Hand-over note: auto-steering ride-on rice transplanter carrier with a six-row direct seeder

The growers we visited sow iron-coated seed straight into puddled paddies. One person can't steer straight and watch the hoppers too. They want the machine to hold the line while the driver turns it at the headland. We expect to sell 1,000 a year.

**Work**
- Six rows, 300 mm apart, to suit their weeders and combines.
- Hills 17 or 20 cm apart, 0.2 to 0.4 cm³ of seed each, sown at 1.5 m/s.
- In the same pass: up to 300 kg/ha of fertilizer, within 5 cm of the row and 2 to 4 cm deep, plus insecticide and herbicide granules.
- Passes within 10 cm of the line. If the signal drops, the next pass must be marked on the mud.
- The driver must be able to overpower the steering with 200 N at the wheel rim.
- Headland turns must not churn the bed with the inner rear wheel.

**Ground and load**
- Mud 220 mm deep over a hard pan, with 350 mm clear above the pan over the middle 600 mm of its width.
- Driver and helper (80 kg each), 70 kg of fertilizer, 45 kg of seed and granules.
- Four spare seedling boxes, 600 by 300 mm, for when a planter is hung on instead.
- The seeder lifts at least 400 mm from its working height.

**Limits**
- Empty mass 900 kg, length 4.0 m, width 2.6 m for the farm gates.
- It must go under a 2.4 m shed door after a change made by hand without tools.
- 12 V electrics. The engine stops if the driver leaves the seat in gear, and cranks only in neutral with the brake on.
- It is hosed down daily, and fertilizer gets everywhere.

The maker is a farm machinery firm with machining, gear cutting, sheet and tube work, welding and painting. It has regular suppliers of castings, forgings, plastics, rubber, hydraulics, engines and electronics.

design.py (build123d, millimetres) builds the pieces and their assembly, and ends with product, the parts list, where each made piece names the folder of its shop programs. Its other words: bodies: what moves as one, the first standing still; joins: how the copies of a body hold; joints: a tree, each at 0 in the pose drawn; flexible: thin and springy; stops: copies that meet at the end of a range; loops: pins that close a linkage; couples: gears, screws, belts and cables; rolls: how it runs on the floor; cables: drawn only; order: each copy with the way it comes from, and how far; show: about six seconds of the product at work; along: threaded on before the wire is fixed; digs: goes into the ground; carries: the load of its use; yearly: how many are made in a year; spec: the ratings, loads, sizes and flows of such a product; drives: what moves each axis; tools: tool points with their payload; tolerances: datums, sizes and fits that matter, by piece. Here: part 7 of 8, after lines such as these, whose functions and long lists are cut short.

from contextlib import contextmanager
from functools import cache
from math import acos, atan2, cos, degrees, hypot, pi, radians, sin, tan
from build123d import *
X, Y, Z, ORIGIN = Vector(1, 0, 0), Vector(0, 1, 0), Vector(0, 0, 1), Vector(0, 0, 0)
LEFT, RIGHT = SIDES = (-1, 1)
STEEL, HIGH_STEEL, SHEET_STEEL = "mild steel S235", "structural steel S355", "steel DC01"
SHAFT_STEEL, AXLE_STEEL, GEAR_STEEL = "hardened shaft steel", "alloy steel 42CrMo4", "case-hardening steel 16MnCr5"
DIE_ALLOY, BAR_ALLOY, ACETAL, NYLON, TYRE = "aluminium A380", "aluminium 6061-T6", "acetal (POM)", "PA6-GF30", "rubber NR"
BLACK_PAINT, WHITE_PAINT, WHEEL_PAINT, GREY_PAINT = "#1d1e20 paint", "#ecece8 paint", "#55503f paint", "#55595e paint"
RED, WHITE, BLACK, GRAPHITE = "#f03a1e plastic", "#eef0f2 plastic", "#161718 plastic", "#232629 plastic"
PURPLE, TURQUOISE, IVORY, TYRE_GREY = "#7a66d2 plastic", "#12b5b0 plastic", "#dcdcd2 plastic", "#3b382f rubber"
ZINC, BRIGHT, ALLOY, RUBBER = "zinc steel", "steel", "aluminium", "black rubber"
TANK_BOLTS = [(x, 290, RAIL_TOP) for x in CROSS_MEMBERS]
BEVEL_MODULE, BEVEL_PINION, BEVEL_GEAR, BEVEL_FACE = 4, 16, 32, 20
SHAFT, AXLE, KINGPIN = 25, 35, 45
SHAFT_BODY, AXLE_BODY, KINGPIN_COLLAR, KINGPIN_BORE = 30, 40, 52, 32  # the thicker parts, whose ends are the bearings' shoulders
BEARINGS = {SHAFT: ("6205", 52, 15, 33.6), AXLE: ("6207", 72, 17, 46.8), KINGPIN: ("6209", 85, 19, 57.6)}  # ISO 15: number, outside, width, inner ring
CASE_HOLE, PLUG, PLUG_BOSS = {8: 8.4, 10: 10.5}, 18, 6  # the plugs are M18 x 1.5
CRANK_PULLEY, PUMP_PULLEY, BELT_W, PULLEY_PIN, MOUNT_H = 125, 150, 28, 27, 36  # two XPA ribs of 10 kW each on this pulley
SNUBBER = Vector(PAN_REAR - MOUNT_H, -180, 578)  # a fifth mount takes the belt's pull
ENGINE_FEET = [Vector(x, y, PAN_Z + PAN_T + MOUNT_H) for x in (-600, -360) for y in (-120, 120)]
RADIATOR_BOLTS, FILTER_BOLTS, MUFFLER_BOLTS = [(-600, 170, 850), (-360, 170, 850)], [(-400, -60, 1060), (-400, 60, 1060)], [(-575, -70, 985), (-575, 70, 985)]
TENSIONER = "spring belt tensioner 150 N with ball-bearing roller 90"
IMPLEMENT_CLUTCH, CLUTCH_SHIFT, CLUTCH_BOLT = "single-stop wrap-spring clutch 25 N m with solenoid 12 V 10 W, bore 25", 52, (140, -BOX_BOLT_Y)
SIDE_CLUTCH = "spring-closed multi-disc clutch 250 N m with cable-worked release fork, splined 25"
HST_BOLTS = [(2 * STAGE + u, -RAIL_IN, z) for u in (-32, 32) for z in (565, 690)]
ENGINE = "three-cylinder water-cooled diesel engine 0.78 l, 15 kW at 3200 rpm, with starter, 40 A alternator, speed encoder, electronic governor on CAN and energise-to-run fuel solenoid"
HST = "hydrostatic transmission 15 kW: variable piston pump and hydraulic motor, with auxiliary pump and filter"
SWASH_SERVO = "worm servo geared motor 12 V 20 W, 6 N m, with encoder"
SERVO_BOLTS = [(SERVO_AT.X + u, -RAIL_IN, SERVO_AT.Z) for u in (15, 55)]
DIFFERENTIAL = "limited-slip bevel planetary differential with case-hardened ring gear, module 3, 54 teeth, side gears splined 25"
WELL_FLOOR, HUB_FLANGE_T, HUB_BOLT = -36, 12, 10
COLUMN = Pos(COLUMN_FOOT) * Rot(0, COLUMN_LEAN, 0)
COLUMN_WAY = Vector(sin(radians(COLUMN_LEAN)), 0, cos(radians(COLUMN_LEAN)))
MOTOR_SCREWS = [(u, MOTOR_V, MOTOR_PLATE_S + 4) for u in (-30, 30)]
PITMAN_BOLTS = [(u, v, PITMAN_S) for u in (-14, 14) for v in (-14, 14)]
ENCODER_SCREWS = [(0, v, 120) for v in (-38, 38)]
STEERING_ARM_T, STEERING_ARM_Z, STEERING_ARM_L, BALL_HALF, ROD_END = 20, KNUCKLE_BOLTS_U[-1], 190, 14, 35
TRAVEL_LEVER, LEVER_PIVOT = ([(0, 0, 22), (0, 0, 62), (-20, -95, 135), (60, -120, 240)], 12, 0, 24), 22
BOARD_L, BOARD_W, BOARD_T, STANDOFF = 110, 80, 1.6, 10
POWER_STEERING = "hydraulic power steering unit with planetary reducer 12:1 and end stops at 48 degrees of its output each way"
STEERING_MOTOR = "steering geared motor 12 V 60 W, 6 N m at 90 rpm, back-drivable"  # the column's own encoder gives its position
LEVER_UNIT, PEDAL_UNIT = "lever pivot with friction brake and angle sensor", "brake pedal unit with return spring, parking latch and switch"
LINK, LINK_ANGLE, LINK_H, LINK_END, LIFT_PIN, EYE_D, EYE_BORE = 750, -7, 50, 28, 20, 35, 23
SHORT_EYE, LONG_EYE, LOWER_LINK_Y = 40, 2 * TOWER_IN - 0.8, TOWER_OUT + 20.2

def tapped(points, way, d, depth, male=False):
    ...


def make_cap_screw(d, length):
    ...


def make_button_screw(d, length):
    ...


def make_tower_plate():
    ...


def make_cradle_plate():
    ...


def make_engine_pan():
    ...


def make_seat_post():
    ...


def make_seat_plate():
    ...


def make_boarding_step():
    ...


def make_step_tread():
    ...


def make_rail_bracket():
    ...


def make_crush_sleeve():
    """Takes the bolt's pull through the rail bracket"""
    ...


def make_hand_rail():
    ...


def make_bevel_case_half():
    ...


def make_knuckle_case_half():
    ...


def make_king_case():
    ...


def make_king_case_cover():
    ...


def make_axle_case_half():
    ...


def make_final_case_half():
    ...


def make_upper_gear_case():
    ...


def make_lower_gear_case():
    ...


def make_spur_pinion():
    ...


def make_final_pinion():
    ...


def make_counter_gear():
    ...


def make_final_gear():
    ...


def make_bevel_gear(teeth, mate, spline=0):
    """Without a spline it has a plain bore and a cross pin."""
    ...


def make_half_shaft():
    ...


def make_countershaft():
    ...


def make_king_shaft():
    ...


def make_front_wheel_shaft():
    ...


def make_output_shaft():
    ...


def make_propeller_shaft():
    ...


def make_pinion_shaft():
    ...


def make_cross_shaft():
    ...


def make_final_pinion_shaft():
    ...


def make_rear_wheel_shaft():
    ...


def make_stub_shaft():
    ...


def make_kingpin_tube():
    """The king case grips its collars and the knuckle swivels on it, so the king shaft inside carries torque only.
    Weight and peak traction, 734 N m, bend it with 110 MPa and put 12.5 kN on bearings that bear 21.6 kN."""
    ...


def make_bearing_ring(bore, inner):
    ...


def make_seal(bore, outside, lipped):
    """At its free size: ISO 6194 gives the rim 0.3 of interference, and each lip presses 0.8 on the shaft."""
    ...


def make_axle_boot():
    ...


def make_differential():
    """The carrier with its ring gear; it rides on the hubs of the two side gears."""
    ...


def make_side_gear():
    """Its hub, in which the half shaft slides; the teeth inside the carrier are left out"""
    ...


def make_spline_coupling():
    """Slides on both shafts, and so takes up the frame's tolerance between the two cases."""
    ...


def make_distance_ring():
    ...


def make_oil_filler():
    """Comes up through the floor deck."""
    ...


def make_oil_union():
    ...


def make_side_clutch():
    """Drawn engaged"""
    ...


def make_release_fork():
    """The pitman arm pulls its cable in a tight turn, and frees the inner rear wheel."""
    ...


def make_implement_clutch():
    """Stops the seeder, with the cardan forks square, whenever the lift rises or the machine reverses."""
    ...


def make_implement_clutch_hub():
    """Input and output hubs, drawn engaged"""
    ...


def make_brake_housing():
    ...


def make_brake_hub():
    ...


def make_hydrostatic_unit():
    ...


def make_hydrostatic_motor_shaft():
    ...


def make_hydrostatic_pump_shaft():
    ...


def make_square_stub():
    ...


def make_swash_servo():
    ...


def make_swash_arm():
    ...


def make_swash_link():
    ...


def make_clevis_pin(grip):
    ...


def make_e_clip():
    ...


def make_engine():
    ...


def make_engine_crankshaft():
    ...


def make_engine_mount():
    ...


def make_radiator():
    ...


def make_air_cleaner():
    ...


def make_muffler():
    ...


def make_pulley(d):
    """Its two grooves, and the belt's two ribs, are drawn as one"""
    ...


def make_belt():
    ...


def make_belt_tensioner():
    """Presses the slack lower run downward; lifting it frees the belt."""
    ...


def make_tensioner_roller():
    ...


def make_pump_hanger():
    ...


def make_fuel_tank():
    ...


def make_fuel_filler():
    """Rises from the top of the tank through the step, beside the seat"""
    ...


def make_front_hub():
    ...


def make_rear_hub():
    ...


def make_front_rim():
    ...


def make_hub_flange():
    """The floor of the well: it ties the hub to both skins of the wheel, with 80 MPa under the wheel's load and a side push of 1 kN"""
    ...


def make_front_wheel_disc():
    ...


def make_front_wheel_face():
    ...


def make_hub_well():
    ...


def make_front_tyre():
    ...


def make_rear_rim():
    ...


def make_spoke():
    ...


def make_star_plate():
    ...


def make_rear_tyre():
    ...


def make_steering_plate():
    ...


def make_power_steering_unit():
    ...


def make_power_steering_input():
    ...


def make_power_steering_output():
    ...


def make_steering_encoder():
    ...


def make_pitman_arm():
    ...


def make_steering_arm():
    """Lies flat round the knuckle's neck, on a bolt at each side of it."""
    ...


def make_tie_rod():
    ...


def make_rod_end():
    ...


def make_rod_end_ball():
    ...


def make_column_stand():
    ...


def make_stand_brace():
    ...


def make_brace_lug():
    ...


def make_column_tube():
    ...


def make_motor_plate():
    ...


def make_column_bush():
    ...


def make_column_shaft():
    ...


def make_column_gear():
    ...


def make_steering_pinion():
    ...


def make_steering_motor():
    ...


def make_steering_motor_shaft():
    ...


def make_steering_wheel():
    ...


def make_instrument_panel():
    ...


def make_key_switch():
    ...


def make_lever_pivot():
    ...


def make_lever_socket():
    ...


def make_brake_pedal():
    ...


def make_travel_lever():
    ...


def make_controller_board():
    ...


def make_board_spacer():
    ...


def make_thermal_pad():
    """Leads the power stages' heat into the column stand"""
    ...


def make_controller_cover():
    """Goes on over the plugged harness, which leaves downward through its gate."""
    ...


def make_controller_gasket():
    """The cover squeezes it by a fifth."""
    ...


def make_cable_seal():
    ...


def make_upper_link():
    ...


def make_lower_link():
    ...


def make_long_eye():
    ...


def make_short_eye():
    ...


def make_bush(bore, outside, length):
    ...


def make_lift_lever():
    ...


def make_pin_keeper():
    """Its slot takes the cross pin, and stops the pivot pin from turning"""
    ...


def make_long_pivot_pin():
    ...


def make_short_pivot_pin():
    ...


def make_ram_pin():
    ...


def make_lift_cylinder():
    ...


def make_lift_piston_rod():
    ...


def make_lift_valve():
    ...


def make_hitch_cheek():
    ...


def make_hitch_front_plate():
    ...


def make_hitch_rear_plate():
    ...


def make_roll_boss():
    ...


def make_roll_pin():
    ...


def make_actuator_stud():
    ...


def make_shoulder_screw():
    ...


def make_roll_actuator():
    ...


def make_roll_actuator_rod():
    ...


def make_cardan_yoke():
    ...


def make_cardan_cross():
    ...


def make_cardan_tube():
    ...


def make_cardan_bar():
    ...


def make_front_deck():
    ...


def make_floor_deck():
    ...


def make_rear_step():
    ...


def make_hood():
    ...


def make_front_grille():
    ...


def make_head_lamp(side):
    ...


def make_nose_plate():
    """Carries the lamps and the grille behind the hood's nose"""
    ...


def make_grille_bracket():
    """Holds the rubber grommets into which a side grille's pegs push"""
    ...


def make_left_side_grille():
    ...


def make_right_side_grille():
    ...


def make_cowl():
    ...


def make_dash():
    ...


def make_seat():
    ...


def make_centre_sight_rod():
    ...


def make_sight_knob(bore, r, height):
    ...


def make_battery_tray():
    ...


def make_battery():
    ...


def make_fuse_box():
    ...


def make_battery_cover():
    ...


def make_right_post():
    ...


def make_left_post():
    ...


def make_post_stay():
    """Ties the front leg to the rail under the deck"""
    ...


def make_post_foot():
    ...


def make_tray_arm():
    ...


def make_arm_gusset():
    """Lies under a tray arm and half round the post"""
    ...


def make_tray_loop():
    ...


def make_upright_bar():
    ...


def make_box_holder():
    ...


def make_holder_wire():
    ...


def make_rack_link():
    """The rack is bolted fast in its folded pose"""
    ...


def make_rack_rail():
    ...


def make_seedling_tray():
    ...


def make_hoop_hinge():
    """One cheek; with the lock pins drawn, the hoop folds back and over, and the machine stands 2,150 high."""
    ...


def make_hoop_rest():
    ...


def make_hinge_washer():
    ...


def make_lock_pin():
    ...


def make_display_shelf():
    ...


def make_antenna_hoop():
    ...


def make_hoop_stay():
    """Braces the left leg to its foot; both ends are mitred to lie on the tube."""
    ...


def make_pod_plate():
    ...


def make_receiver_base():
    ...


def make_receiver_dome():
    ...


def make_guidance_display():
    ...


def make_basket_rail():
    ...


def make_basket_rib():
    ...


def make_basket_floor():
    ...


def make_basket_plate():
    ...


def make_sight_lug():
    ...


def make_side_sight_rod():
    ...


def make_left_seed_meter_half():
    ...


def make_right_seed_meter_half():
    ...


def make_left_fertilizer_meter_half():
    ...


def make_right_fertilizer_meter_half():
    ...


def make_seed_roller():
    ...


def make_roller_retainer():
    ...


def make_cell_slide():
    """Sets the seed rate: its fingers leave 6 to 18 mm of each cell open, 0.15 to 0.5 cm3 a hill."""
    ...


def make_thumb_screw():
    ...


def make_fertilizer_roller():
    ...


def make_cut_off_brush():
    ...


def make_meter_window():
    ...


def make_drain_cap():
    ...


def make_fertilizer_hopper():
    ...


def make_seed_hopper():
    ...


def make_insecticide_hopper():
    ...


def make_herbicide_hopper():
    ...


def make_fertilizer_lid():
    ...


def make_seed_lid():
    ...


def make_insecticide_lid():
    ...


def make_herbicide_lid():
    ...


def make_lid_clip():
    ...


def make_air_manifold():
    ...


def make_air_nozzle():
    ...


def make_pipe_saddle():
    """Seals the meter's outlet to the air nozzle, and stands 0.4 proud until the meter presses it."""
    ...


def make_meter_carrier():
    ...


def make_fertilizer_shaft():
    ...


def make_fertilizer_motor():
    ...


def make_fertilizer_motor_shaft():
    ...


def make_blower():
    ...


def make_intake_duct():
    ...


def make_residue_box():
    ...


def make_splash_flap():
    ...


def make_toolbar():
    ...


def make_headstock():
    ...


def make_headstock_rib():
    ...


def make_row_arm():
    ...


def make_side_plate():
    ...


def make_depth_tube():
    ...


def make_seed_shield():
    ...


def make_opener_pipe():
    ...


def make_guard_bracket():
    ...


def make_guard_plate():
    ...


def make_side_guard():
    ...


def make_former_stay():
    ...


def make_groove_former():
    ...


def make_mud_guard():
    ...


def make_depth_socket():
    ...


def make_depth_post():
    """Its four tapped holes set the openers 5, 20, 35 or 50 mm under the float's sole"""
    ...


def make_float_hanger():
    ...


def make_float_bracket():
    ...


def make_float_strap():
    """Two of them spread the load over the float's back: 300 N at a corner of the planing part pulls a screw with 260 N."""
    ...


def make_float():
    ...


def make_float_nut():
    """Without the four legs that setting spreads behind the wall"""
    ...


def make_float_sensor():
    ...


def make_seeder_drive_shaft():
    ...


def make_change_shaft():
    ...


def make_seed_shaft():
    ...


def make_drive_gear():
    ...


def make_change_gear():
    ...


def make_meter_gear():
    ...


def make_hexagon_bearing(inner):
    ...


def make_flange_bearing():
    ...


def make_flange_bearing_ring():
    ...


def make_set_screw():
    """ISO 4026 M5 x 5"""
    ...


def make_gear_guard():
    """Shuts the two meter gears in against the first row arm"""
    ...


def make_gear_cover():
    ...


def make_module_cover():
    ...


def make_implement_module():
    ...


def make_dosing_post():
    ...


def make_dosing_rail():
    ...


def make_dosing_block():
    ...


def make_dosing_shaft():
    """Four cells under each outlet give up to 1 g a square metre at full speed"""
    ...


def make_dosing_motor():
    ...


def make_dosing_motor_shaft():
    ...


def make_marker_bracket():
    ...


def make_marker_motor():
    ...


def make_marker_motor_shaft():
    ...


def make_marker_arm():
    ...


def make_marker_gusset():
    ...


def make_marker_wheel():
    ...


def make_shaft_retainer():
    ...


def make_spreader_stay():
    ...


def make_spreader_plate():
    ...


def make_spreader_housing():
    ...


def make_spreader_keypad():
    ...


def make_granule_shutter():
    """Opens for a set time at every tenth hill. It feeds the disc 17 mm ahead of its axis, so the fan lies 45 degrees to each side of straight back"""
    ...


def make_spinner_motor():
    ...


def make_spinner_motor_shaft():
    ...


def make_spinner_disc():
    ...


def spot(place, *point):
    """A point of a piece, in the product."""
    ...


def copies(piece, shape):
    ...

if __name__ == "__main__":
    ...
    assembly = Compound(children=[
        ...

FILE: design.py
        *copies("Tower plate", make_tower_plate()),  # Tower plate
        *copies("Cradle plate", make_cradle_plate()),  # Cradle plate
        *copies("Engine pan", make_engine_pan()),  # Engine pan
        *copies("Seat post", make_seat_post()),  # Seat post
        *copies("Seat plate", make_seat_plate()),  # Seat plate
        *copies("Boarding step", make_boarding_step()),  # Boarding step
        *copies("Step tread", make_step_tread()),  # Step tread
        *copies("Rail bracket", make_rail_bracket()),  # Rail bracket
        *copies("Crush sleeve", make_crush_sleeve()),  # Crush sleeve
        *copies("Hand rail", make_hand_rail()),  # Hand rail
        *copies("Bevel case half", make_bevel_case_half()),  # Bevel case half
        *copies("Knuckle case half", make_knuckle_case_half()),  # Knuckle case half
        *copies("King case", make_king_case()),  # King case
        *copies("King case cover", make_king_case_cover()),  # King case cover
        *copies("Axle case half", make_axle_case_half()),  # Axle case half
        *copies("Final case half", make_final_case_half()),  # Final case half
        *copies("Upper gear case", make_upper_gear_case()),  # Upper gear case
        *copies("Lower gear case", make_lower_gear_case()),  # Lower gear case
        *copies("Spur pinion", make_spur_pinion()),  # Spur pinion
        *copies("Final pinion", make_final_pinion()),  # Final pinion
        *copies("Counter gear", make_counter_gear()),  # Counter gear
        *copies("Final gear", make_final_gear()),  # Final gear
        *copies("Bevel pinion", make_bevel_gear(BEVEL_PINION, BEVEL_GEAR, SHAFT)),  # Bevel pinion
        *copies("Take-off pinion", make_bevel_gear(BEVEL_PINION, BEVEL_GEAR, SHAFT_BODY)),  # Take-off pinion
        *copies("Bevel gear", make_bevel_gear(BEVEL_GEAR, BEVEL_PINION, SHAFT_BODY)),  # Bevel gear
        *copies("Propeller gear", make_bevel_gear(BEVEL_GEAR, BEVEL_PINION, SHAFT)),  # Propeller gear
        *copies("Seeder bevel gear", make_bevel_gear(BEVEL_GEAR, BEVEL_PINION)),  # Seeder bevel gear
        *copies("Half shaft", make_half_shaft()),  # Half shaft
        *copies("Countershaft", make_countershaft()),  # Countershaft
        *copies("King shaft", make_king_shaft()),  # King shaft
        *copies("Kingpin tube", make_kingpin_tube()),  # Kingpin tube
        *copies("Front wheel shaft", make_front_wheel_shaft()),  # Front wheel shaft
        *copies("Propeller shaft", make_propeller_shaft()),  # Propeller shaft
        *copies("Output shaft", make_output_shaft()),  # Output shaft
        *copies("Pinion shaft", make_pinion_shaft()),  # Pinion shaft
        *copies("Cross shaft", make_cross_shaft()),  # Cross shaft
        *copies("Final pinion shaft", make_final_pinion_shaft()),  # Final pinion shaft
        *copies("Rear wheel shaft", make_rear_wheel_shaft()),  # Rear wheel shaft
        *copies("Stub shaft", make_stub_shaft()),  # Stub shaft
        *copies("Inner ring 6205", make_bearing_ring(SHAFT, True)),  # Inner ring 6205
        *copies("Outer ring 6205", make_bearing_ring(SHAFT, False)),  # Outer ring 6205
        *copies("Inner ring 6207", make_bearing_ring(AXLE, True)),  # Inner ring 6207
        *copies("Outer ring 6207", make_bearing_ring(AXLE, False)),  # Outer ring 6207
        *copies("Inner ring 6209", make_bearing_ring(KINGPIN, True)),  # Inner ring 6209
        *copies("Outer ring 6209", make_bearing_ring(KINGPIN, False)),  # Outer ring 6209
        *copies("Seal 25", make_seal(SHAFT, BEARINGS[SHAFT][1], True)),  # Seal 25
        *copies("Seal 35", make_seal(AXLE, BEARINGS[AXLE][1], True)),  # Seal 35
        *copies("Brake seal 35", make_seal(AXLE, BEARINGS[SHAFT][1], True)),  # Brake seal 35
        *copies("Seal 52", make_seal(KINGPIN_COLLAR, BEARINGS[KINGPIN][1], True)),  # Seal 52
        *copies("End cap 25", make_seal(SHAFT, BEARINGS[SHAFT][1], False)),  # End cap 25
        *copies("End cap 35", make_seal(AXLE, BEARINGS[AXLE][1], False)),  # End cap 35
        *copies("Axle boot", make_axle_boot()),  # Axle boot
        *copies("Differential", make_differential()),  # Differential
        *copies("Side gear", make_side_gear()),  # Side gear
        *copies("Spline coupling", make_spline_coupling()),  # Spline coupling
        *copies("Distance ring", make_distance_ring()),  # Distance ring
        *copies("Oil filler", make_oil_filler()),  # Oil filler
        *copies("Suction strainer", make_oil_union()),  # Suction strainer
        *copies("Return union", make_oil_union()),  # Return union
        *copies("Side clutch", make_side_clutch()),  # Side clutch
        *copies("Release fork", make_release_fork()),  # Release fork
        *copies("Implement clutch", make_implement_clutch()),  # Implement clutch
        *copies("Implement clutch hub", make_implement_clutch_hub()),  # Implement clutch hub
        *copies("Brake housing", make_brake_housing()),  # Brake housing
        *copies("Brake hub", make_brake_hub()),  # Brake hub
        *copies("Hydrostatic unit", make_hydrostatic_unit()),  # Hydrostatic unit
        *copies("Hydrostatic motor shaft", make_hydrostatic_motor_shaft()),  # Hydrostatic motor shaft
        *copies("Hydrostatic pump shaft", make_hydrostatic_pump_shaft()),  # Hydrostatic pump shaft
        *copies("Swash trunnion", make_square_stub()),  # Swash trunnion
        *copies("Swash servo shaft", make_square_stub()),  # Swash servo shaft
        *copies("Swash servo", make_swash_servo()),  # Swash servo
        *copies("Swash arm", make_swash_arm()),  # Swash arm
        *copies("Swash link", make_swash_link()),  # Swash link
        *copies("Clevis pin 8x11", make_clevis_pin(10.6)),  # Clevis pin 8x11
        *copies("Clevis pin 8x66", make_clevis_pin(65.6)),  # Clevis pin 8x66
        *copies("E-clip", make_e_clip()),  # E-clip
        *copies("Engine", make_engine()),  # Engine
        *copies("Engine crankshaft", make_engine_crankshaft()),  # Engine crankshaft
        *copies("Engine mount", make_engine_mount()),  # Engine mount
        *copies("Radiator", make_radiator()),  # Radiator
        *copies("Air cleaner", make_air_cleaner()),  # Air cleaner
        *copies("Muffler", make_muffler()),  # Muffler
        *copies("Engine pulley", make_pulley(CRANK_PULLEY)),  # Engine pulley
        *copies("Pump pulley", make_pulley(PUMP_PULLEY)),  # Pump pulley
        *copies("Belt", make_belt()),  # Belt
        *copies("Belt tensioner", make_belt_tensioner()),  # Belt tensioner
        *copies("Tensioner roller", make_tensioner_roller()),  # Tensioner roller
        *copies("Pump hanger", make_pump_hanger()),  # Pump hanger
        *copies("Fuel tank", make_fuel_tank()),  # Fuel tank
        *copies("Fuel filler", make_fuel_filler()),  # Fuel filler
        *copies("Front hub", make_front_hub()),  # Front hub
        *copies("Rear hub", make_rear_hub()),  # Rear hub
        *copies("Front rim", make_front_rim()),  # Front rim
        *copies("Hub flange", make_hub_flange()),  # Hub flange
        *copies("Front wheel disc", make_front_wheel_disc()),  # Front wheel disc
        *copies("Front wheel face", make_front_wheel_face()),  # Front wheel face
        *copies("Hub well", make_hub_well()),  # Hub well
        *copies("Front tyre", make_front_tyre()),  # Front tyre
        *copies("Rear rim", make_rear_rim()),  # Rear rim
        *copies("Spoke", make_spoke()),  # Spoke
        *copies("Star plate", make_star_plate()),  # Star plate
        *copies("Rear tyre", make_rear_tyre()),  # Rear tyre
        *copies("Steering plate", make_steering_plate()),  # Steering plate
        *copies("Power steering unit", make_power_steering_unit()),  # Power steering unit
        *copies("Power steering input", make_power_steering_input()),  # Power steering input
        *copies("Power steering output", make_power_steering_output()),  # Power steering output
        *copies("Steering encoder", make_steering_encoder()),  # Steering encoder
        *copies("Pitman arm", make_pitman_arm()),  # Pitman arm
        *copies("Steering arm", make_steering_arm()),  # Steering arm
        *copies("Tie rod", make_tie_rod()),  # Tie rod
        *copies("Rod end", make_rod_end()),  # Rod end
        *copies("Rod end ball", make_rod_end_ball()),  # Rod end ball
        *copies("Column stand", make_column_stand()),  # Column stand
        *copies("Stand brace", make_stand_brace()),  # Stand brace
        *copies("Brace lug", make_brace_lug()),  # Brace lug
        *copies("Column tube", make_column_tube()),  # Column tube
        *copies("Motor plate", make_motor_plate()),  # Motor plate
        *copies("Column bush", make_column_bush()),  # Column bush
        *copies("Column shaft", make_column_shaft()),  # Column shaft
        *copies("Column gear", make_column_gear()),  # Column gear
        *copies("Steering pinion", make_steering_pinion()),  # Steering pinion
        *copies("Steering motor", make_steering_motor()),  # Steering motor
        *copies("Steering motor shaft", make_steering_motor_shaft()),  # Steering motor shaft
        *copies("Steering wheel", make_steering_wheel()),  # Steering wheel
        *copies("Instrument panel", make_instrument_panel()),  # Instrument panel
        *copies("Key switch and stop button", make_key_switch()),  # Key switch and stop button
        *copies("Lever pivot", make_lever_pivot()),  # Lever pivot
        *copies("Pedal pivot", make_lever_pivot()),  # Pedal pivot
        *copies("Lever socket", make_lever_socket()),  # Lever socket
        *copies("Brake pedal", make_brake_pedal()),  # Brake pedal
        *copies("Travel lever", make_travel_lever()),  # Travel lever
        *copies("Controller board", make_controller_board()),  # Controller board
        *copies("Board spacer", make_board_spacer()),  # Board spacer
        *copies("Thermal pad", make_thermal_pad()),  # Thermal pad
        *copies("Controller cover", make_controller_cover()),  # Controller cover
        *copies("Controller gasket", make_controller_gasket()),  # Controller gasket
        *copies("Cable seal", make_cable_seal()),  # Cable seal
        *copies("Upper link", make_upper_link()),  # Upper link
        *copies("Lower link", make_lower_link()),  # Lower link
        *copies("Long eye", make_long_eye()),  # Long eye
        *copies("Short eye", make_short_eye()),  # Short eye
        *copies("Link bush", make_bush(LIFT_PIN, EYE_BORE, SHORT_EYE)),  # Link bush
        *copies("Roll bush", make_bush(AXLE, AXLE + 4, 30)),  # Roll bush
        *copies("Lift lever", make_lift_lever()),  # Lift lever
        *copies("Pin keeper", make_pin_keeper()),  # Pin keeper
        *copies("Long pivot pin", make_long_pivot_pin()),  # Long pivot pin
        *copies("Short pivot pin", make_short_pivot_pin()),  # Short pivot pin
        *copies("Ram pin", make_ram_pin()),  # Ram pin
        *copies("Lift cylinder", make_lift_cylinder()),  # Lift cylinder
        *copies("Lift piston rod", make_lift_piston_rod()),  # Lift piston rod
        *copies("Lift valve", make_lift_valve()),  # Lift valve
        *copies("Hitch cheek", make_hitch_cheek()),  # Hitch cheek
        *copies("Hitch front plate", make_hitch_front_plate()),  # Hitch front plate
        *copies("Hitch rear plate", make_hitch_rear_plate()),  # Hitch rear plate
        *copies("Roll boss", make_roll_boss()),  # Roll boss
        *copies("Roll pin", make_roll_pin()),  # Roll pin
        *copies("Actuator stud", make_actuator_stud()),  # Actuator stud
        *copies("Shoulder screw", make_shoulder_screw()),  # Shoulder screw
        *copies("Roll actuator", make_roll_actuator()),  # Roll actuator
        *copies("Roll actuator rod", make_roll_actuator_rod()),  # Roll actuator rod
        *copies("Cardan yoke", make_cardan_yoke()),  # Cardan yoke
        *copies("Cardan cross", make_cardan_cross()),  # Cardan cross
        *copies("Cardan tube", make_cardan_tube()),  # Cardan tube
        *copies("Cardan bar", make_cardan_bar()),  # Cardan bar
        *copies("Front deck", make_front_deck()),  # Front deck
        *copies("Floor deck", make_floor_deck()),  # Floor deck
        *copies("Rear step", make_rear_step()),  # Rear step
        *copies("Hood", make_hood()),  # Hood
        *copies("Front grille", make_front_grille()),  # Front grille
        *copies("Left head lamp", make_head_lamp(LEFT)),  # Left head lamp
        *copies("Right head lamp", make_head_lamp(RIGHT)),  # Right head lamp
        *copies("Nose plate", make_nose_plate()),  # Nose plate
        *copies("Left side grille", make_left_side_grille()),  # Left side grille

        *copies("Right side grille", make_right_side_grille()),  # Right side grille
        *copies("Grille bracket", make_grille_bracket()),  # Grille bracket
        *copies("Cowl", make_cowl()),  # Cowl
        *copies("Dash", make_dash()),  # Dash
        *copies("Seat", make_seat()),  # Seat
        *copies("Centre sight rod", make_centre_sight_rod()),  # Centre sight rod
        *copies("Sight knob", make_sight_knob(8, 16, 100)),  # Sight knob
        *copies("Lever grip", make_sight_knob(12, 21, 90)),  # Lever grip
        *copies("Sight tip", make_sight_knob(8, 14, 22)),  # Sight tip
        *copies("Battery tray", make_battery_tray()),  # Battery tray
        *copies("Battery", make_battery()),  # Battery
        *copies("Fuse box", make_fuse_box()),  # Fuse box
        *copies("Battery cover", make_battery_cover()),  # Battery cover
        *copies("Right post", make_right_post()),  # Right post
        *copies("Left post", make_left_post()),  # Left post
        *copies("Post stay", make_post_stay()),  # Post stay
        *copies("Post foot", make_post_foot()),  # Post foot
        *copies("Tray arm", make_tray_arm()),  # Tray arm
        *copies("Arm gusset", make_arm_gusset()),  # Arm gusset
        *copies("Tray loop", make_tray_loop()),  # Tray loop
        *copies("Upright bar", make_upright_bar()),  # Upright bar
        *copies("Box holder", make_box_holder()),  # Box holder
        *copies("Holder wire", make_holder_wire()),  # Holder wire
        *copies("Rack link", make_rack_link()),  # Rack link
        *copies("Rack rail", make_rack_rail()),  # Rack rail
        *copies("Seedling tray", make_seedling_tray()),  # Seedling tray
        *copies("Hoop hinge", make_hoop_hinge()),  # Hoop hinge
        *copies("Hoop rest", make_hoop_rest()),  # Hoop rest
        *copies("Hinge washer", make_hinge_washer()),  # Hinge washer
        *copies("Lock pin", make_lock_pin()),  # Lock pin
        *copies("Display shelf", make_display_shelf()),  # Display shelf
        *copies("Antenna hoop", make_antenna_hoop()),  # Antenna hoop
        *copies("Hoop stay", make_hoop_stay()),  # Hoop stay
        *copies("Pod plate", make_pod_plate()),  # Pod plate
        *copies("Receiver base", make_receiver_base()),  # Receiver base
        *copies("Receiver dome", make_receiver_dome()),  # Receiver dome
        *copies("Guidance display", make_guidance_display()),  # Guidance display
        *copies("Basket rail", make_basket_rail()),  # Basket rail
        *copies("Basket rib", make_basket_rib()),  # Basket rib
        *copies("Basket floor", make_basket_floor()),  # Basket floor
        *copies("Basket plate", make_basket_plate()),  # Basket plate
        *copies("Sight lug", make_sight_lug()),  # Sight lug
        *copies("Side sight rod", make_side_sight_rod()),  # Side sight rod
        *copies("Left seed meter half", make_left_seed_meter_half()),  # Left seed meter half
        *copies("Right seed meter half", make_right_seed_meter_half()),  # Right seed meter half
        *copies("Left fertilizer meter half", make_left_fertilizer_meter_half()),  # Left fertilizer meter half
        *copies("Right fertilizer meter half", make_right_fertilizer_meter_half()),  # Right fertilizer meter half
        *copies("Seed roller", make_seed_roller()),  # Seed roller
        *copies("Roller retainer", make_roller_retainer()),  # Roller retainer
        *copies("Cell slide", make_cell_slide()),  # Cell slide
        *copies("Thumb screw", make_thumb_screw()),  # Thumb screw
        *copies("Fertilizer roller", make_fertilizer_roller()),  # Fertilizer roller
        *copies("Cut-off brush", make_cut_off_brush()),  # Cut-off brush
        *copies("Meter window", make_meter_window()),  # Meter window
        *copies("Fertilizer hopper", make_fertilizer_hopper()),  # Fertilizer hopper
        *copies("Seed hopper", make_seed_hopper()),  # Seed hopper
        *copies("Insecticide hopper", make_insecticide_hopper()),  # Insecticide hopper
        *copies("Herbicide hopper", make_herbicide_hopper()),  # Herbicide hopper
        *copies("Fertilizer lid", make_fertilizer_lid()),  # Fertilizer lid
        *copies("Seed lid", make_seed_lid()),  # Seed lid
        *copies("Insecticide lid", make_insecticide_lid()),  # Insecticide lid
        *copies("Herbicide lid", make_herbicide_lid()),  # Herbicide lid
        *copies("Lid clip", make_lid_clip()),  # Lid clip
        *copies("Drain cap", make_drain_cap()),  # Drain cap
        *copies("Air manifold", make_air_manifold()),  # Air manifold
        *copies("Air nozzle", make_air_nozzle()),  # Air nozzle
        *copies("Pipe saddle", make_pipe_saddle()),  # Pipe saddle
        *copies("Meter carrier", make_meter_carrier()),  # Meter carrier
        *copies("Fertilizer shaft", make_fertilizer_shaft()),  # Fertilizer shaft
        *copies("Fertilizer motor", make_fertilizer_motor()),  # Fertilizer motor
        *copies("Fertilizer motor shaft", make_fertilizer_motor_shaft()),  # Fertilizer motor shaft
        *copies("Blower", make_blower()),  # Blower
        *copies("Intake duct", make_intake_duct()),  # Intake duct
        *copies("Residue box", make_residue_box()),  # Residue box
        *copies("Splash flap", make_splash_flap()),  # Splash flap
        *copies("Toolbar", make_toolbar()),  # Toolbar
        *copies("Headstock", make_headstock()),  # Headstock
        *copies("Headstock rib", make_headstock_rib()),  # Headstock rib
        *copies("Row arm", make_row_arm()),  # Row arm
        *copies("Side plate", make_side_plate()),  # Side plate
        *copies("Depth tube", make_depth_tube()),  # Depth tube
        *copies("Depth socket", make_depth_socket()),  # Depth socket
        *copies("Depth post", make_depth_post()),  # Depth post
        *copies("Seed shield", make_seed_shield()),  # Seed shield
        *copies("Opener pipe", make_opener_pipe()),  # Opener pipe
        *copies("Guard bracket", make_guard_bracket()),  # Guard bracket
        *copies("Guard plate", make_guard_plate()),  # Guard plate
        *copies("Side guard", make_side_guard()),  # Side guard
        *copies("Former stay", make_former_stay()),  # Former stay
        *copies("Groove former", make_groove_former()),  # Groove former
        *copies("Mud guard", make_mud_guard()),  # Mud guard
        *copies("Float hanger", make_float_hanger()),  # Float hanger
        *copies("Float bracket", make_float_bracket()),  # Float bracket
        *copies("Float strap", make_float_strap()),  # Float strap
        *copies("Float", make_float()),  # Float
        *copies("Float nut", make_float_nut()),  # Float nut
        *copies("Float sensor", make_float_sensor()),  # Float sensor
        *copies("Seeder drive shaft", make_seeder_drive_shaft()),  # Seeder drive shaft
        *copies("Change shaft", make_change_shaft()),  # Change shaft
        *copies("Seed shaft", make_seed_shaft()),  # Seed shaft
        *copies("Drive gear", make_drive_gear()),  # Drive gear
        *copies("Change gear", make_change_gear()),  # Change gear
        *copies("Meter gear", make_meter_gear()),  # Meter gear
        *copies("Flange bearing", make_flange_bearing()),  # Flange bearing
        *copies("Flange bearing ring", make_flange_bearing_ring()),  # Flange bearing ring
        *copies("Set screw M5x5", make_set_screw()),  # Set screw M5x5
        *copies("Hexagon bearing inner ring", make_hexagon_bearing(True)),  # Hexagon bearing inner ring
        *copies("Hexagon bearing outer ring", make_hexagon_bearing(False)),  # Hexagon bearing outer ring
        *copies("Gear cover", make_gear_cover()),  # Gear cover
        *copies("Gear guard", make_gear_guard()),  # Gear guard
        *copies("Module cover", make_module_cover()),  # Module cover
        *copies("Implement module", make_implement_module()),  # Implement module
        *copies("Dosing post", make_dosing_post()),  # Dosing post
        *copies("Dosing rail", make_dosing_rail()),  # Dosing rail
        *copies("Dosing block", make_dosing_block()),  # Dosing block
        *copies("Dosing shaft", make_dosing_shaft()),  # Dosing shaft
        *copies("Dosing motor", make_dosing_motor()),  # Dosing motor
        *copies("Dosing motor shaft", make_dosing_motor_shaft()),  # Dosing motor shaft
        *copies("Marker bracket", make_marker_bracket()),  # Marker bracket
        *copies("Marker motor", make_marker_motor()),  # Marker motor
        *copies("Marker motor shaft", make_marker_motor_shaft()),  # Marker motor shaft
        *copies("Marker arm", make_marker_arm()),  # Marker arm
        *copies("Marker gusset", make_marker_gusset()),  # Marker gusset
        *copies("Marker wheel", make_marker_wheel()),  # Marker wheel
        *copies("Shaft retainer", make_shaft_retainer()),  # Shaft retainer
        *copies("Spreader stay", make_spreader_stay()),  # Spreader stay
        *copies("Spreader plate", make_spreader_plate()),  # Spreader plate
        *copies("Spreader housing", make_spreader_housing()),  # Spreader housing
        *copies("Spreader keypad", make_spreader_keypad()),  # Spreader keypad
        *copies("Granule shutter", make_granule_shutter()),  # Granule shutter
        *copies("Spinner motor", make_spinner_motor()),  # Spinner motor
        *copies("Spinner motor shaft", make_spinner_motor_shaft()),  # Spinner motor shaft
        *copies("Spinner disc", make_spinner_disc()),  # Spinner disc
        *copies("Button screw M5x8", make_button_screw(5, 8)),  # Button screw M5x8
        *copies("Button screw M5x12", make_button_screw(5, 12)),  # Button screw M5x12
        *copies("Button screw M6x12", make_button_screw(6, 12)),  # Button screw M6x12
        *copies("Button screw M6x16", make_button_screw(6, 16)),  # Button screw M6x16
        *copies("Cap screw M3x6", make_cap_screw(3, 6)),  # Cap screw M3x6
        *copies("Cap screw M5x80", make_cap_screw(5, 80)),  # Cap screw M5x80
        *copies("Cap screw M6x12", make_cap_screw(6, 12)),  # Cap screw M6x12
        *copies("Cap screw M6x16", make_cap_screw(6, 16)),  # Cap screw M6x16
        *copies("Cap screw M6x35", make_cap_screw(6, 35)),  # Cap screw M6x35
        *copies("Cap screw M6x40", make_cap_screw(6, 40)),  # Cap screw M6x40
        *copies("Cap screw M6x100", make_cap_screw(6, 100)),  # Cap screw M6x100
        *copies("Cap screw M6x110", make_cap_screw(6, 110)),  # Cap screw M6x110
        *copies("Cap screw M6x120", make_cap_screw(6, 120)),  # Cap screw M6x120
        *copies("Cap screw M8x16", make_cap_screw(8, 16)),  # Cap screw M8x16
        *copies("Cap screw M8x25", make_cap_screw(8, 25)),  # Cap screw M8x25
        *copies("Cap screw M8x35", make_cap_screw(8, 35)),  # Cap screw M8x35
        *copies("Cap screw M8x50", make_cap_screw(8, 50)),  # Cap screw M8x50
        *copies("Cap screw M8x90", make_cap_screw(8, 90)),  # Cap screw M8x90
        *copies("Cap screw M10x30", make_cap_screw(10, 30)),  # Cap screw M10x30
        *copies("Cap screw M12x40", make_cap_screw(12, 40)),  # Cap screw M12x40
    ])

product = {
    "name": "Auto-steering ride-on rice transplanter with six-row direct seeder",
    "yearly": 1000,  # six-row auto-steering carriers of this build
    "pieces": {
        "Panel screw M5x14": {"bought": "button head screw M5x14 with captive washer 15 x 2", "finish": ZINC, "grams": 5, "threads": tapped([ORIGIN], -Z, 5, 12, male=True)},
        "Panel screw M6x16": {"bought": "button head screw M6x16 with captive washer 18 x 2", "finish": ZINC, "grams": 8, "threads": tapped([ORIGIN], -Z, 6, 14, male=True)},
        "Panel screw M6x45": {"bought": "button head screw M6x45 with captive washer 18 x 2", "finish": ZINC, "grams": 13, "threads": tapped([ORIGIN], -Z, 6, 43, male=True)},
        "Rivet nut M5": {"bought": "knurled flush rivet nut M5, hole 7", "finish": ZINC, "grams": 2, "threads": tapped([Z * -4], -Z, 5, 8)},
        "Rivet nut M6": {"bought": "knurled flush rivet nut M6, hole 9", "finish": ZINC, "grams": 3, "threads": tapped([Z * -4], -Z, 6, 8)},
        "Press-in nut": {"bought": "knurled headed press-in nut M5 for plastics, hole 7", "finish": "brass", "grams": 3.5, "threads": tapped([Z * -2.4], Z, 5, 6.5)},
        "Jam nut": {"bought": "thin hexagon nut ISO 4035 M12", "finish": ZINC, "grams": 9, "threads": tapped([ORIGIN], Z, 12, 6)},
        "Tube plug 18": {"bought": "ribbed plug for tube 18 x 1.5", "finish": BLACK, "grams": 2, "material": "HDPE"},
        "Tube plug 22": {"bought": "ribbed plug for tube 22 x 3", "finish": BLACK, "grams": 3, "material": "HDPE"},
        "Tube plug 25": {"bought": "ribbed plug for tube 25 x 3", "finish": BLACK, "grams": 4, "material": "HDPE"},
        "Tube plug 28": {"bought": "ribbed plug for tube 28 x 2", "finish": BLACK, "grams": 5, "material": "HDPE"},
        "Grommet 10": {"bought": "rubber peg grommet 5.3 for hole 10", "finish": RUBBER, "grams": 1, "material": "rubber EPDM"},
        "Grommet 16": {"bought": "push-in rubber grommet for hole 16, sheet 2.5", "finish": RUBBER, "grams": 1, "material": TYRE},
        "Grommet 28": {"bought": "push-in rubber grommet for hole 28, sheet 6", "finish": RUBBER, "grams": 3, "material": TYRE},
        "Flange screw M6x10": {"bought": "hexagon flange screw DIN 6921 M6x10", "finish": ZINC, "grams": 6, "threads": tapped([ORIGIN], -Z, 6, 10, male=True)},
        "Lock nut M6": {"bought": "ISO7040 M6", "finish": ZINC},
        "Lock nut M8": {"bought": "ISO7040 M8", "finish": ZINC},
        "Lock nut M10": {"bought": "ISO7040 M10", "finish": ZINC},
        "Spring pin 4x20": {"bought": "spring pin ISO 8752 4x20", "finish": "blackened steel", "grams": 1.4},
        "Spring pin 4x28": {"bought": "spring pin ISO 8752 4x28", "finish": "blackened steel", "grams": 2},
        "Spring pin 6x32": {"bought": "spring pin ISO 8752 6x32", "finish": "blackened steel", "grams": 4.6},
        "Spring pin 8x40": {"bought": "spring pin ISO 8752 8x40", "finish": "blackened steel", "grams": 10},
        "Spring pin 12x55": {"bought": "spring pin ISO 8752 12x55", "finish": "blackened steel", "grams": 32},
        "Dowel 6x12": {"bought": "hardened dowel pin ISO 8734 6 m6 x 12", "finish": BRIGHT, "grams": 2.6},
        "Circlip 25": {"bought": "circlip DIN 471 25", "finish": "blackened steel", "grams": 1.9, "material": "spring steel", "flexible": True},
        "Circlip 30": {"bought": "circlip DIN 471 30", "finish": "blackened steel", "grams": 3.3, "material": "spring steel", "flexible": True},
        "Circlip 40": {"bought": "circlip DIN 471 40", "finish": "blackened steel", "grams": 6, "material": "spring steel", "flexible": True},
        "Circlip 45": {"bought": "circlip DIN 471 45", "finish": "blackened steel", "grams": 7.5, "material": "spring steel", "flexible": True},
        "Hub bolt": {"bought": "hexagon bolt M10x25 10.9 with captive washer 44x5", "finish": ZINC, "grams": 85, "threads": tapped([ORIGIN], -Z, HUB_BOLT, 20, male=True)},
        "Screw plug": {"bought": "screw plug DIN 910 M18x1.5 with bonded seal", "finish": ZINC, "grams": 40, "threads": tapped([ORIGIN], -Z, PLUG, 9, male=True)},
        "Knob screw M8x25": {"bought": "knurled knob 25 with stainless screw M8x25", "finish": BLACK, "grams": 20, "threads": tapped([ORIGIN], -Z, 8, 25, male=True)},
        "Rail": {"folder": "rail", "material": STEEL, "finish": BLACK_PAINT},
        "Nut plate": {"folder": "nut_plate", "material": STEEL, "finish": BLACK_PAINT},
        "Pedal boss": {"folder": "pedal_boss", "material": STEEL, "finish": BLACK_PAINT},
        "Long stringer": {"folder": "long_stringer", "material": STEEL, "finish": BLACK_PAINT},
        "Short stringer": {"folder": "short_stringer", "material": STEEL, "finish": BLACK_PAINT},
        "Short bearer": {"folder": "short_bearer", "material": STEEL, "finish": BLACK_PAINT},
        "Long bearer": {"folder": "long_bearer", "material": STEEL, "finish": BLACK_PAINT},
        "Step bearer": {"folder": "step_bearer", "material": STEEL, "finish": BLACK_PAINT},
        "Hopper bearer": {"folder": "hopper_bearer", "material": STEEL, "finish": BLACK_PAINT},
        "Splash plate": {"folder": "splash_plate", "material": STEEL, "finish": BLACK_PAINT},
        "Cross member": {"folder": "cross_member", "material": STEEL, "finish": BLACK_PAINT},
        "Outrigger": {"folder": "outrigger", "material": STEEL, "finish": BLACK_PAINT},
        "Front hanger": {"folder": "front_hanger", "material": STEEL, "finish": BLACK_PAINT},
        "Hanger yoke": {"folder": "hanger_yoke", "material": STEEL, "finish": BLACK_PAINT},
        "Rear hanger": {"folder": "rear_hanger", "material": HIGH_STEEL, "finish": BLACK_PAINT},
        "Hanger gusset": {"folder": "hanger_gusset", "material": HIGH_STEEL, "finish": BLACK_PAINT},
        "Hanger lug": {"folder": "hanger_lug", "material": HIGH_STEEL, "finish": BLACK_PAINT},
        "Case post": {"folder": "case_post", "material": STEEL, "finish": BLACK_PAINT},
        "Case lug": {"folder": "case_lug", "material": HIGH_STEEL, "finish": BLACK_PAINT},
        "Tower plate": {"folder": "tower_plate", "material": HIGH_STEEL, "finish": BLACK_PAINT},
        "Cradle plate": {"folder": "cradle_plate", "material": STEEL, "finish": BLACK_PAINT},
        "Engine pan": {"folder": "engine_pan", "material": STEEL, "finish": BLACK_PAINT},
        "Seat post": {"folder": "seat_post", "material": STEEL, "finish": BLACK_PAINT},
        "Seat plate": {"folder": "seat_plate", "material": STEEL, "finish": BLACK_PAINT},
        "Boarding step": {"folder": "boarding_step", "material": HIGH_STEEL, "finish": GREY_PAINT},
        "Step tread": {"folder": "step_tread", "material": STEEL, "finish": GREY_PAINT},
        "Rail bracket": {"folder": "rail_bracket", "material": STEEL, "finish": BLACK_PAINT},
        "Crush sleeve": {"folder": "crush_sleeve", "material": STEEL, "finish": BLACK_PAINT},
        "Hand rail": {"folder": "hand_rail", "material": HIGH_STEEL, "finish": BLACK_PAINT},
        "Bevel case half": {"folder": "bevel_case_half", "material": DIE_ALLOY, "finish": "#2b2c2e paint"},
        "Knuckle case half": {"folder": "knuckle_case_half", "material": DIE_ALLOY, "finish": "#2b2c2e paint"},
        "King case": {"folder": "king_case", "material": DIE_ALLOY, "finish": "#2b2c2e paint"},
        "King case cover": {"folder": "king_case_cover", "material": DIE_ALLOY, "finish": "#2b2c2e paint"},
        "Axle case half": {"folder": "axle_case_half", "material": DIE_ALLOY, "finish": "#2b2c2e paint"},
        "Final case half": {"folder": "final_case_half", "material": DIE_ALLOY, "finish": "#2b2c2e paint"},
        "Upper gear case": {"folder": "upper_gear_case", "material": DIE_ALLOY, "finish": "#2b2c2e paint"},
        "Lower gear case": {"folder": "lower_gear_case", "material": DIE_ALLOY, "finish": "#2b2c2e paint"},
        "Spur pinion": {"folder": "spur_pinion", "material": GEAR_STEEL, "finish": BRIGHT},
        "Final pinion": {"folder": "final_pinion", "material": GEAR_STEEL, "finish": BRIGHT},
        "Counter gear": {"folder": "counter_gear", "material": GEAR_STEEL, "finish": BRIGHT},
        "Final gear": {"folder": "final_gear", "material": GEAR_STEEL, "finish": BRIGHT},
        "Bevel pinion": {"bought": "stock bevel gear, carburized, module 4, 16 teeth, splined 25", "finish": BRIGHT, "grams": 370, "material": GEAR_STEEL},
        "Take-off pinion": {"bought": "stock bevel gear, carburized, module 4, 16 teeth, splined 30", "finish": BRIGHT, "grams": 320, "material": GEAR_STEEL},
        "Bevel gear": {"bought": "stock bevel gear, carburized, module 4, 32 teeth, splined 30", "finish": BRIGHT, "grams": 950, "material": GEAR_STEEL},
        "Propeller gear": {"bought": "stock bevel gear, carburized, module 4, 32 teeth, splined 25", "finish": BRIGHT, "grams": 980, "material": GEAR_STEEL},
        "Seeder bevel gear": {"bought": "stock bevel gear, carburized, module 4, 32 teeth, bore 25", "finish": BRIGHT, "grams": 950, "material": GEAR_STEEL},
        "Half shaft": {"folder": "half_shaft", "material": AXLE_STEEL, "finish": BRIGHT},
        "Countershaft": {"folder": "countershaft", "material": AXLE_STEEL, "finish": BRIGHT},
        "King shaft": {"folder": "king_shaft", "material": AXLE_STEEL, "finish": BRIGHT},
        "Kingpin tube": {"folder": "kingpin_tube", "material": AXLE_STEEL, "finish": BRIGHT},
        "Front wheel shaft": {"folder": "front_wheel_shaft", "material": AXLE_STEEL, "finish": BRIGHT},
        "Propeller shaft": {"folder": "propeller_shaft", "material": AXLE_STEEL, "finish": BRIGHT},
        "Output shaft": {"folder": "output_shaft", "material": AXLE_STEEL, "finish": BRIGHT},
        "Pinion shaft": {"folder": "pinion_shaft", "material": AXLE_STEEL, "finish": BRIGHT},
        "Cross shaft": {"folder": "cross_shaft", "material": AXLE_STEEL, "finish": BRIGHT},
        "Final pinion shaft": {"folder": "final_pinion_shaft", "material": AXLE_STEEL, "finish": BRIGHT},
        "Rear wheel shaft": {"folder": "rear_wheel_shaft", "material": AXLE_STEEL, "finish": BRIGHT},
        "Stub shaft": {"folder": "stub_shaft", "material": AXLE_STEEL, "finish": BRIGHT},
        "Inner ring 6205": {"bought": "BEARING 6205"},
        "Outer ring 6205": {"bought": "BEARING 6205"},
        "Inner ring 6207": {"bought": "ball bearing 6207, 35x72x17", "finish": BRIGHT, "grams": 100},
        "Outer ring 6207": {"bought": "ball bearing 6207, 35x72x17", "finish": BRIGHT, "grams": 190},
        "Inner ring 6209": {"bought": "ball bearing 6209, 45x85x19", "finish": BRIGHT, "grams": 150},
        "Outer ring 6209": {"bought": "ball bearing 6209, 45x85x19", "finish": BRIGHT, "grams": 270},
        "Seal 25": {"bought": "triple-lip mud seal 25x52x7 NBR", "finish": RUBBER, "grams": 20, "material": "rubber NBR"},
        "Seal 35": {"bought": "triple-lip mud seal 35x72x7 NBR", "finish": RUBBER, "grams": 35, "material": "rubber NBR"},
        "Brake seal 35": {"bought": "triple-lip mud seal 35x52x7 NBR", "finish": RUBBER, "grams": 14, "material": "rubber NBR"},
        "Seal 52": {"bought": "triple-lip mud seal 52x85x7 NBR", "finish": RUBBER, "grams": 40, "material": "rubber NBR"},
        "End cap 25": {"bought": "sealing end cap 52x7 NBR", "finish": RUBBER, "grams": 20, "material": "rubber NBR"},
        "End cap 35": {"bought": "sealing end cap 72x7 NBR", "finish": RUBBER, "grams": 35, "material": "rubber NBR"},
        "Axle boot": {"bought": "shaft guard sleeve 47x166", "finish": RUBBER, "grams": 80, "material": "rubber NBR"},
        "Differential": {"bought": DIFFERENTIAL, "finish": BRIGHT, "grams": 7500, "material": GEAR_STEEL},
        "Side gear": {"bought": DIFFERENTIAL, "finish": BRIGHT, "grams": 220, "material": GEAR_STEEL},
        "Spline coupling": {"bought": "hardened sleeve coupling 40x76, splined 25", "finish": "blackened steel", "grams": 480, "material": GEAR_STEEL},
        "Distance ring": {"bought": "steel distance ring 30x33.5x8", "finish": BRIGHT, "grams": 11},
        "Oil filler": {"bought": "oil filler tube M18x1.5 with breather cap and dipstick", "finish": BLACK, "grams": 150, "threads": tapped([ORIGIN], -Z, PLUG, 9, male=True)},
        "Suction strainer": {"bought": "banjo suction union M18x1.5 with strainer", "finish": ZINC, "grams": 130, "threads": tapped([ORIGIN], -Z, PLUG, 9, male=True)},
        "Return union": {"bought": "banjo hose union M18x1.5", "finish": ZINC, "grams": 120, "threads": tapped([ORIGIN], -Z, PLUG, 9, male=True)},
        "Side clutch": {"bought": SIDE_CLUTCH, "finish": "blackened steel", "grams": 3200},
        "Release fork": {"bought": SIDE_CLUTCH, "finish": ZINC, "grams": 700},
        "Implement clutch": {"bought": IMPLEMENT_CLUTCH, "finish": BLACK, "grams": 700},
        "Implement clutch hub": {"bought": IMPLEMENT_CLUTCH, "finish": BRIGHT, "grams": 500},
        "Brake housing": {"bought": "wet multi-disc brake 200 N m, cable worked", "finish": ALLOY, "grams": 2200},
        "Brake hub": {"bought": "wet multi-disc brake 200 N m, cable worked", "finish": BRIGHT, "grams": 490},
        "Hydrostatic unit": {"bought": HST, "finish": ALLOY, "grams": 13000, "threads": tapped(HST_BOLTS, Y, 8, 20)},
        "Hydrostatic motor shaft": {"bought": HST, "finish": BRIGHT, "grams": 650},
        "Hydrostatic pump shaft": {"bought": HST, "finish": BRIGHT, "grams": 350},
        "Swash trunnion": {"bought": HST, "finish": BRIGHT, "grams": 52, "threads": tapped([Z * 11], -Z, 6, 14)},
        "Swash servo shaft": {"bought": SWASH_SERVO, "finish": BRIGHT, "grams": 52, "threads": tapped([Z * 11], -Z, 6, 14)},
        "Swash servo": {"bought": SWASH_SERVO, "finish": BLACK, "grams": 1100, "threads": tapped(SERVO_BOLTS, Y, 8, 20)},
        "Swash arm": {"folder": "swash_arm", "material": STEEL, "finish": ZINC},
        "Swash link": {"folder": "swash_link", "material": STEEL, "finish": ZINC},
        "Clevis pin 8x11": {"bought": "grooved clevis pin 8x11", "finish": ZINC, "grams": 8},
        "Clevis pin 8x66": {"bought": "grooved clevis pin 8x66", "finish": ZINC, "grams": 30},
        "E-clip": {"bought": "DIN6799 6"},
        "Engine": {"bought": ENGINE, "finish": "#2a2e33 paint", "grams": 72000, "threads": tapped(ENGINE_FEET, Z, 8, 12) + tapped([SNUBBER], -X, 8, 12) + tapped(RADIATOR_BOLTS, -Y, 8, 20) + tapped(FILTER_BOLTS, -Z, 8, 20) + tapped(MUFFLER_BOLTS, X, 8, 20)},
        "Engine crankshaft": {"bought": ENGINE, "finish": BRIGHT, "grams": 400},
        "Engine mount": {"bought": "rubber bobbin mount 50x36, M8 stud and socket", "finish": RUBBER, "grams": 150, "threads": tapped([ORIGIN], Z, 8, 16) + tapped([Z * MOUNT_H], Z, 8, 12, male=True)},
        "Radiator": {"bought": "radiator and 2 kW oil cooler with electric fan 12 V 80 W", "finish": BLACK_PAINT, "grams": 5600},
        "Air cleaner": {"bought": "dry air cleaner, 4 inch", "finish": BLACK, "grams": 900},
        "Muffler": {"bought": "exhaust muffler with tail pipe", "finish": GREY_PAINT, "grams": 2800},
        "Engine pulley": {"bought": "V-pulley SPA 125, two grooves, bore 25", "finish": "blackened steel", "grams": 2100},
        "Pump pulley": {"bought": "V-pulley SPA 150, two grooves, bore 25", "finish": "blackened steel", "grams": 2900},
        "Belt": {"bought": "banded cogged V-belt, two ribs, XPA 1832", "finish": RUBBER, "grams": 560, "material": "rubber CR"},
        "Belt tensioner": {"bought": TENSIONER, "finish": GREY_PAINT, "grams": 1100},
        "Tensioner roller": {"bought": TENSIONER, "finish": ZINC, "grams": 400},
        "Pump hanger": {"folder": "pump_hanger", "material": STEEL, "finish": BLACK_PAINT},
        "Fuel tank": {"bought": "diesel tank 17 l", "finish": BLACK, "grams": 2500, "material": "HDPE", "threads": tapped(TANK_BOLTS, Z, 8, 14)},
        "Fuel filler": {"bought": "fuel filler neck 50 with hose clip and vented cap", "finish": BLACK, "grams": 130, "material": "rubber NBR"},
        "Front hub": {"folder": "front_hub", "material": STEEL, "finish": BLACK_PAINT},
        "Rear hub": {"folder": "rear_hub", "material": STEEL, "finish": WHEEL_PAINT},
        "Front rim": {"folder": "front_rim", "material": STEEL, "finish": WHEEL_PAINT},
        "Hub flange": {"folder": "hub_flange", "material": HIGH_STEEL, "finish": BLACK_PAINT},
        "Front wheel disc": {"folder": "front_wheel_disc", "material": STEEL, "finish": WHEEL_PAINT},
        "Front wheel face": {"folder": "front_wheel_face", "material": STEEL, "finish": WHEEL_PAINT},
        "Hub well": {"folder": "hub_well", "material": STEEL, "finish": BLACK_PAINT},
        "Front tyre": {"folder": "front_tyre", "material": TYRE, "finish": TYRE_GREY},
        "Rear rim": {"folder": "rear_rim", "material": STEEL, "finish": WHEEL_PAINT},
        "Spoke": {"folder": "spoke", "material": STEEL, "finish": WHEEL_PAINT},
        "Star plate": {"folder": "star_plate", "material": STEEL, "finish": WHEEL_PAINT},
        "Rear tyre": {"folder": "rear_tyre", "material": TYRE, "finish": TYRE_GREY},
        "Steering plate": {"folder": "steering_plate", "material": STEEL, "finish": BLACK_PAINT},
        "Power steering unit": {"bought": POWER_STEERING, "finish": GREY_PAINT, "grams": 7500, "threads": tapped([spot(COLUMN, *p) for p in ENCODER_SCREWS], -COLUMN_WAY, 6, 12)},
        "Power steering input": {"bought": POWER_STEERING, "finish": BRIGHT, "grams": 400},
        "Power steering output": {"bought": POWER_STEERING, "finish": BRIGHT, "grams": 1600, "threads": tapped(PITMAN_BOLTS, Z, 8, 14.9)},
        "Steering encoder": {"bought": "absolute hollow-shaft steering angle encoder 5 V", "finish": BLACK, "grams": 120},
        "Pitman arm": {"folder": "pitman_arm", "material": HIGH_STEEL, "finish": BLACK_PAINT},
        "Steering arm": {"folder": "steering_arm", "material": HIGH_STEEL, "finish": BLACK_PAINT},
        "Tie rod": {"folder": "tie_rod", "material": STEEL, "finish": BLACK_PAINT},
        "Rod end": {"bought": "sealed ball rod end M12", "finish": ZINC, "grams": 80, "threads": tapped([X * ROD_END], X, 12, 20, male=True)},
        "Rod end ball": {"bought": "sealed ball rod end M12", "finish": BRIGHT, "grams": 35},
        "Column stand": {"folder": "column_stand", "material": STEEL, "finish": BLACK_PAINT},
        "Stand brace": {"folder": "stand_brace", "material": STEEL, "finish": BLACK_PAINT},
        "Brace lug": {"folder": "brace_lug", "material": STEEL, "finish": BLACK_PAINT},
        "Column tube": {"folder": "column_tube", "material": STEEL, "finish": BLACK_PAINT},
        "Motor plate": {"folder": "motor_plate", "material": STEEL, "finish": BLACK_PAINT},
        "Column bush": {"bought": "ribbed plastic steering column bush 20x36x20", "finish": BLACK, "grams": 15, "material": "PA6"},
        "Column shaft": {"folder": "column_shaft", "material": SHAFT_STEEL, "finish": BRIGHT},
        "Column gear": {"folder": "column_gear", "material": GEAR_STEEL, "finish": BRIGHT},
        "Steering pinion": {"folder": "steering_pinion", "material": GEAR_STEEL, "finish": BRIGHT},
        "Steering motor": {"bought": STEERING_MOTOR, "finish": BLACK_PAINT, "grams": 1700, "threads": tapped(MOTOR_SCREWS, Z, 6, 12)},
        "Steering motor shaft": {"bought": STEERING_MOTOR, "finish": BRIGHT, "grams": 68},
        "Steering wheel": {"bought": "three-spoke steering wheel 360, bore 20", "finish": BLACK, "grams": 1300},
        "Instrument panel": {"bought": "LCD instrument panel with auto-steer keys, CAN, 12 V 5 W", "finish": "#c9d4dc plastic", "grams": 600},
        "Key switch and stop button": {"bought": "key switch 12 V 40 A with emergency stop button", "finish": RED, "grams": 250},
        "Lever pivot": {"bought": LEVER_UNIT, "finish": BLACK, "grams": 250},
        "Pedal pivot": {"bought": PEDAL_UNIT, "finish": BLACK, "grams": 400},
        "Lever socket": {"bought": LEVER_UNIT, "finish": BLACK, "grams": 80, "threads": tapped([Z * 38], -Z, 12, 18)},
        "Brake pedal": {"bought": PEDAL_UNIT, "finish": BLACK, "grams": 350},
        "Travel lever": {"folder": "travel_lever", "material": "alloy steel 42CrMo4", "finish": BLACK_PAINT, "threads": tapped([TRAVEL_LEVER[0][0]], Z, 12, 26, male=True)},
        "Controller board": {"folder": "controller_board", "material": "FR4", "finish": "green plastic"},
        "Board spacer": {"bought": "hexagon spacer M3x10, male and female", "finish": "brass", "grams": 2, "threads": tapped([ORIGIN], -Z, 3, 5, male=True) + tapped([Z * STANDOFF], -Z, 3, 7)},
        "Thermal pad": {"bought": "self-adhesive soft thermal gap pad 100x20x10, 3 W/mK", "finish": RUBBER, "grams": 40, "material": "silicone"},
        "Controller cover": {"folder": "controller_cover", "material": NYLON, "finish": BLACK},
        "Controller gasket": {"folder": "controller_gasket", "material": "rubber EPDM", "finish": RUBBER},
        "Cable seal": {"bought": "slit multi-hole cable entry seal 96x56", "finish": RUBBER, "grams": 50, "material": "rubber EPDM"},
        "Upper link": {"folder": "upper_link", "material": HIGH_STEEL, "finish": BLACK_PAINT},
        "Lower link": {"folder": "lower_link", "material": HIGH_STEEL, "finish": BLACK_PAINT},
        "Long eye": {"folder": "long_eye", "material": STEEL, "finish": BLACK_PAINT},
        "Short eye": {"folder": "short_eye", "material": STEEL, "finish": BLACK_PAINT},
        "Link bush": {"bought": "wrapped bronze bush ISO 3547 20x23x40", "finish": "bronze", "grams": 35},
        "Roll bush": {"bought": "wrapped bronze bush ISO 3547 35x39x30", "finish": "bronze", "grams": 60},
        "Lift lever": {"folder": "lift_lever", "material": HIGH_STEEL, "finish": BLACK_PAINT},
        "Pin keeper": {"folder": "pin_keeper", "material": STEEL, "finish": BLACK_PAINT},
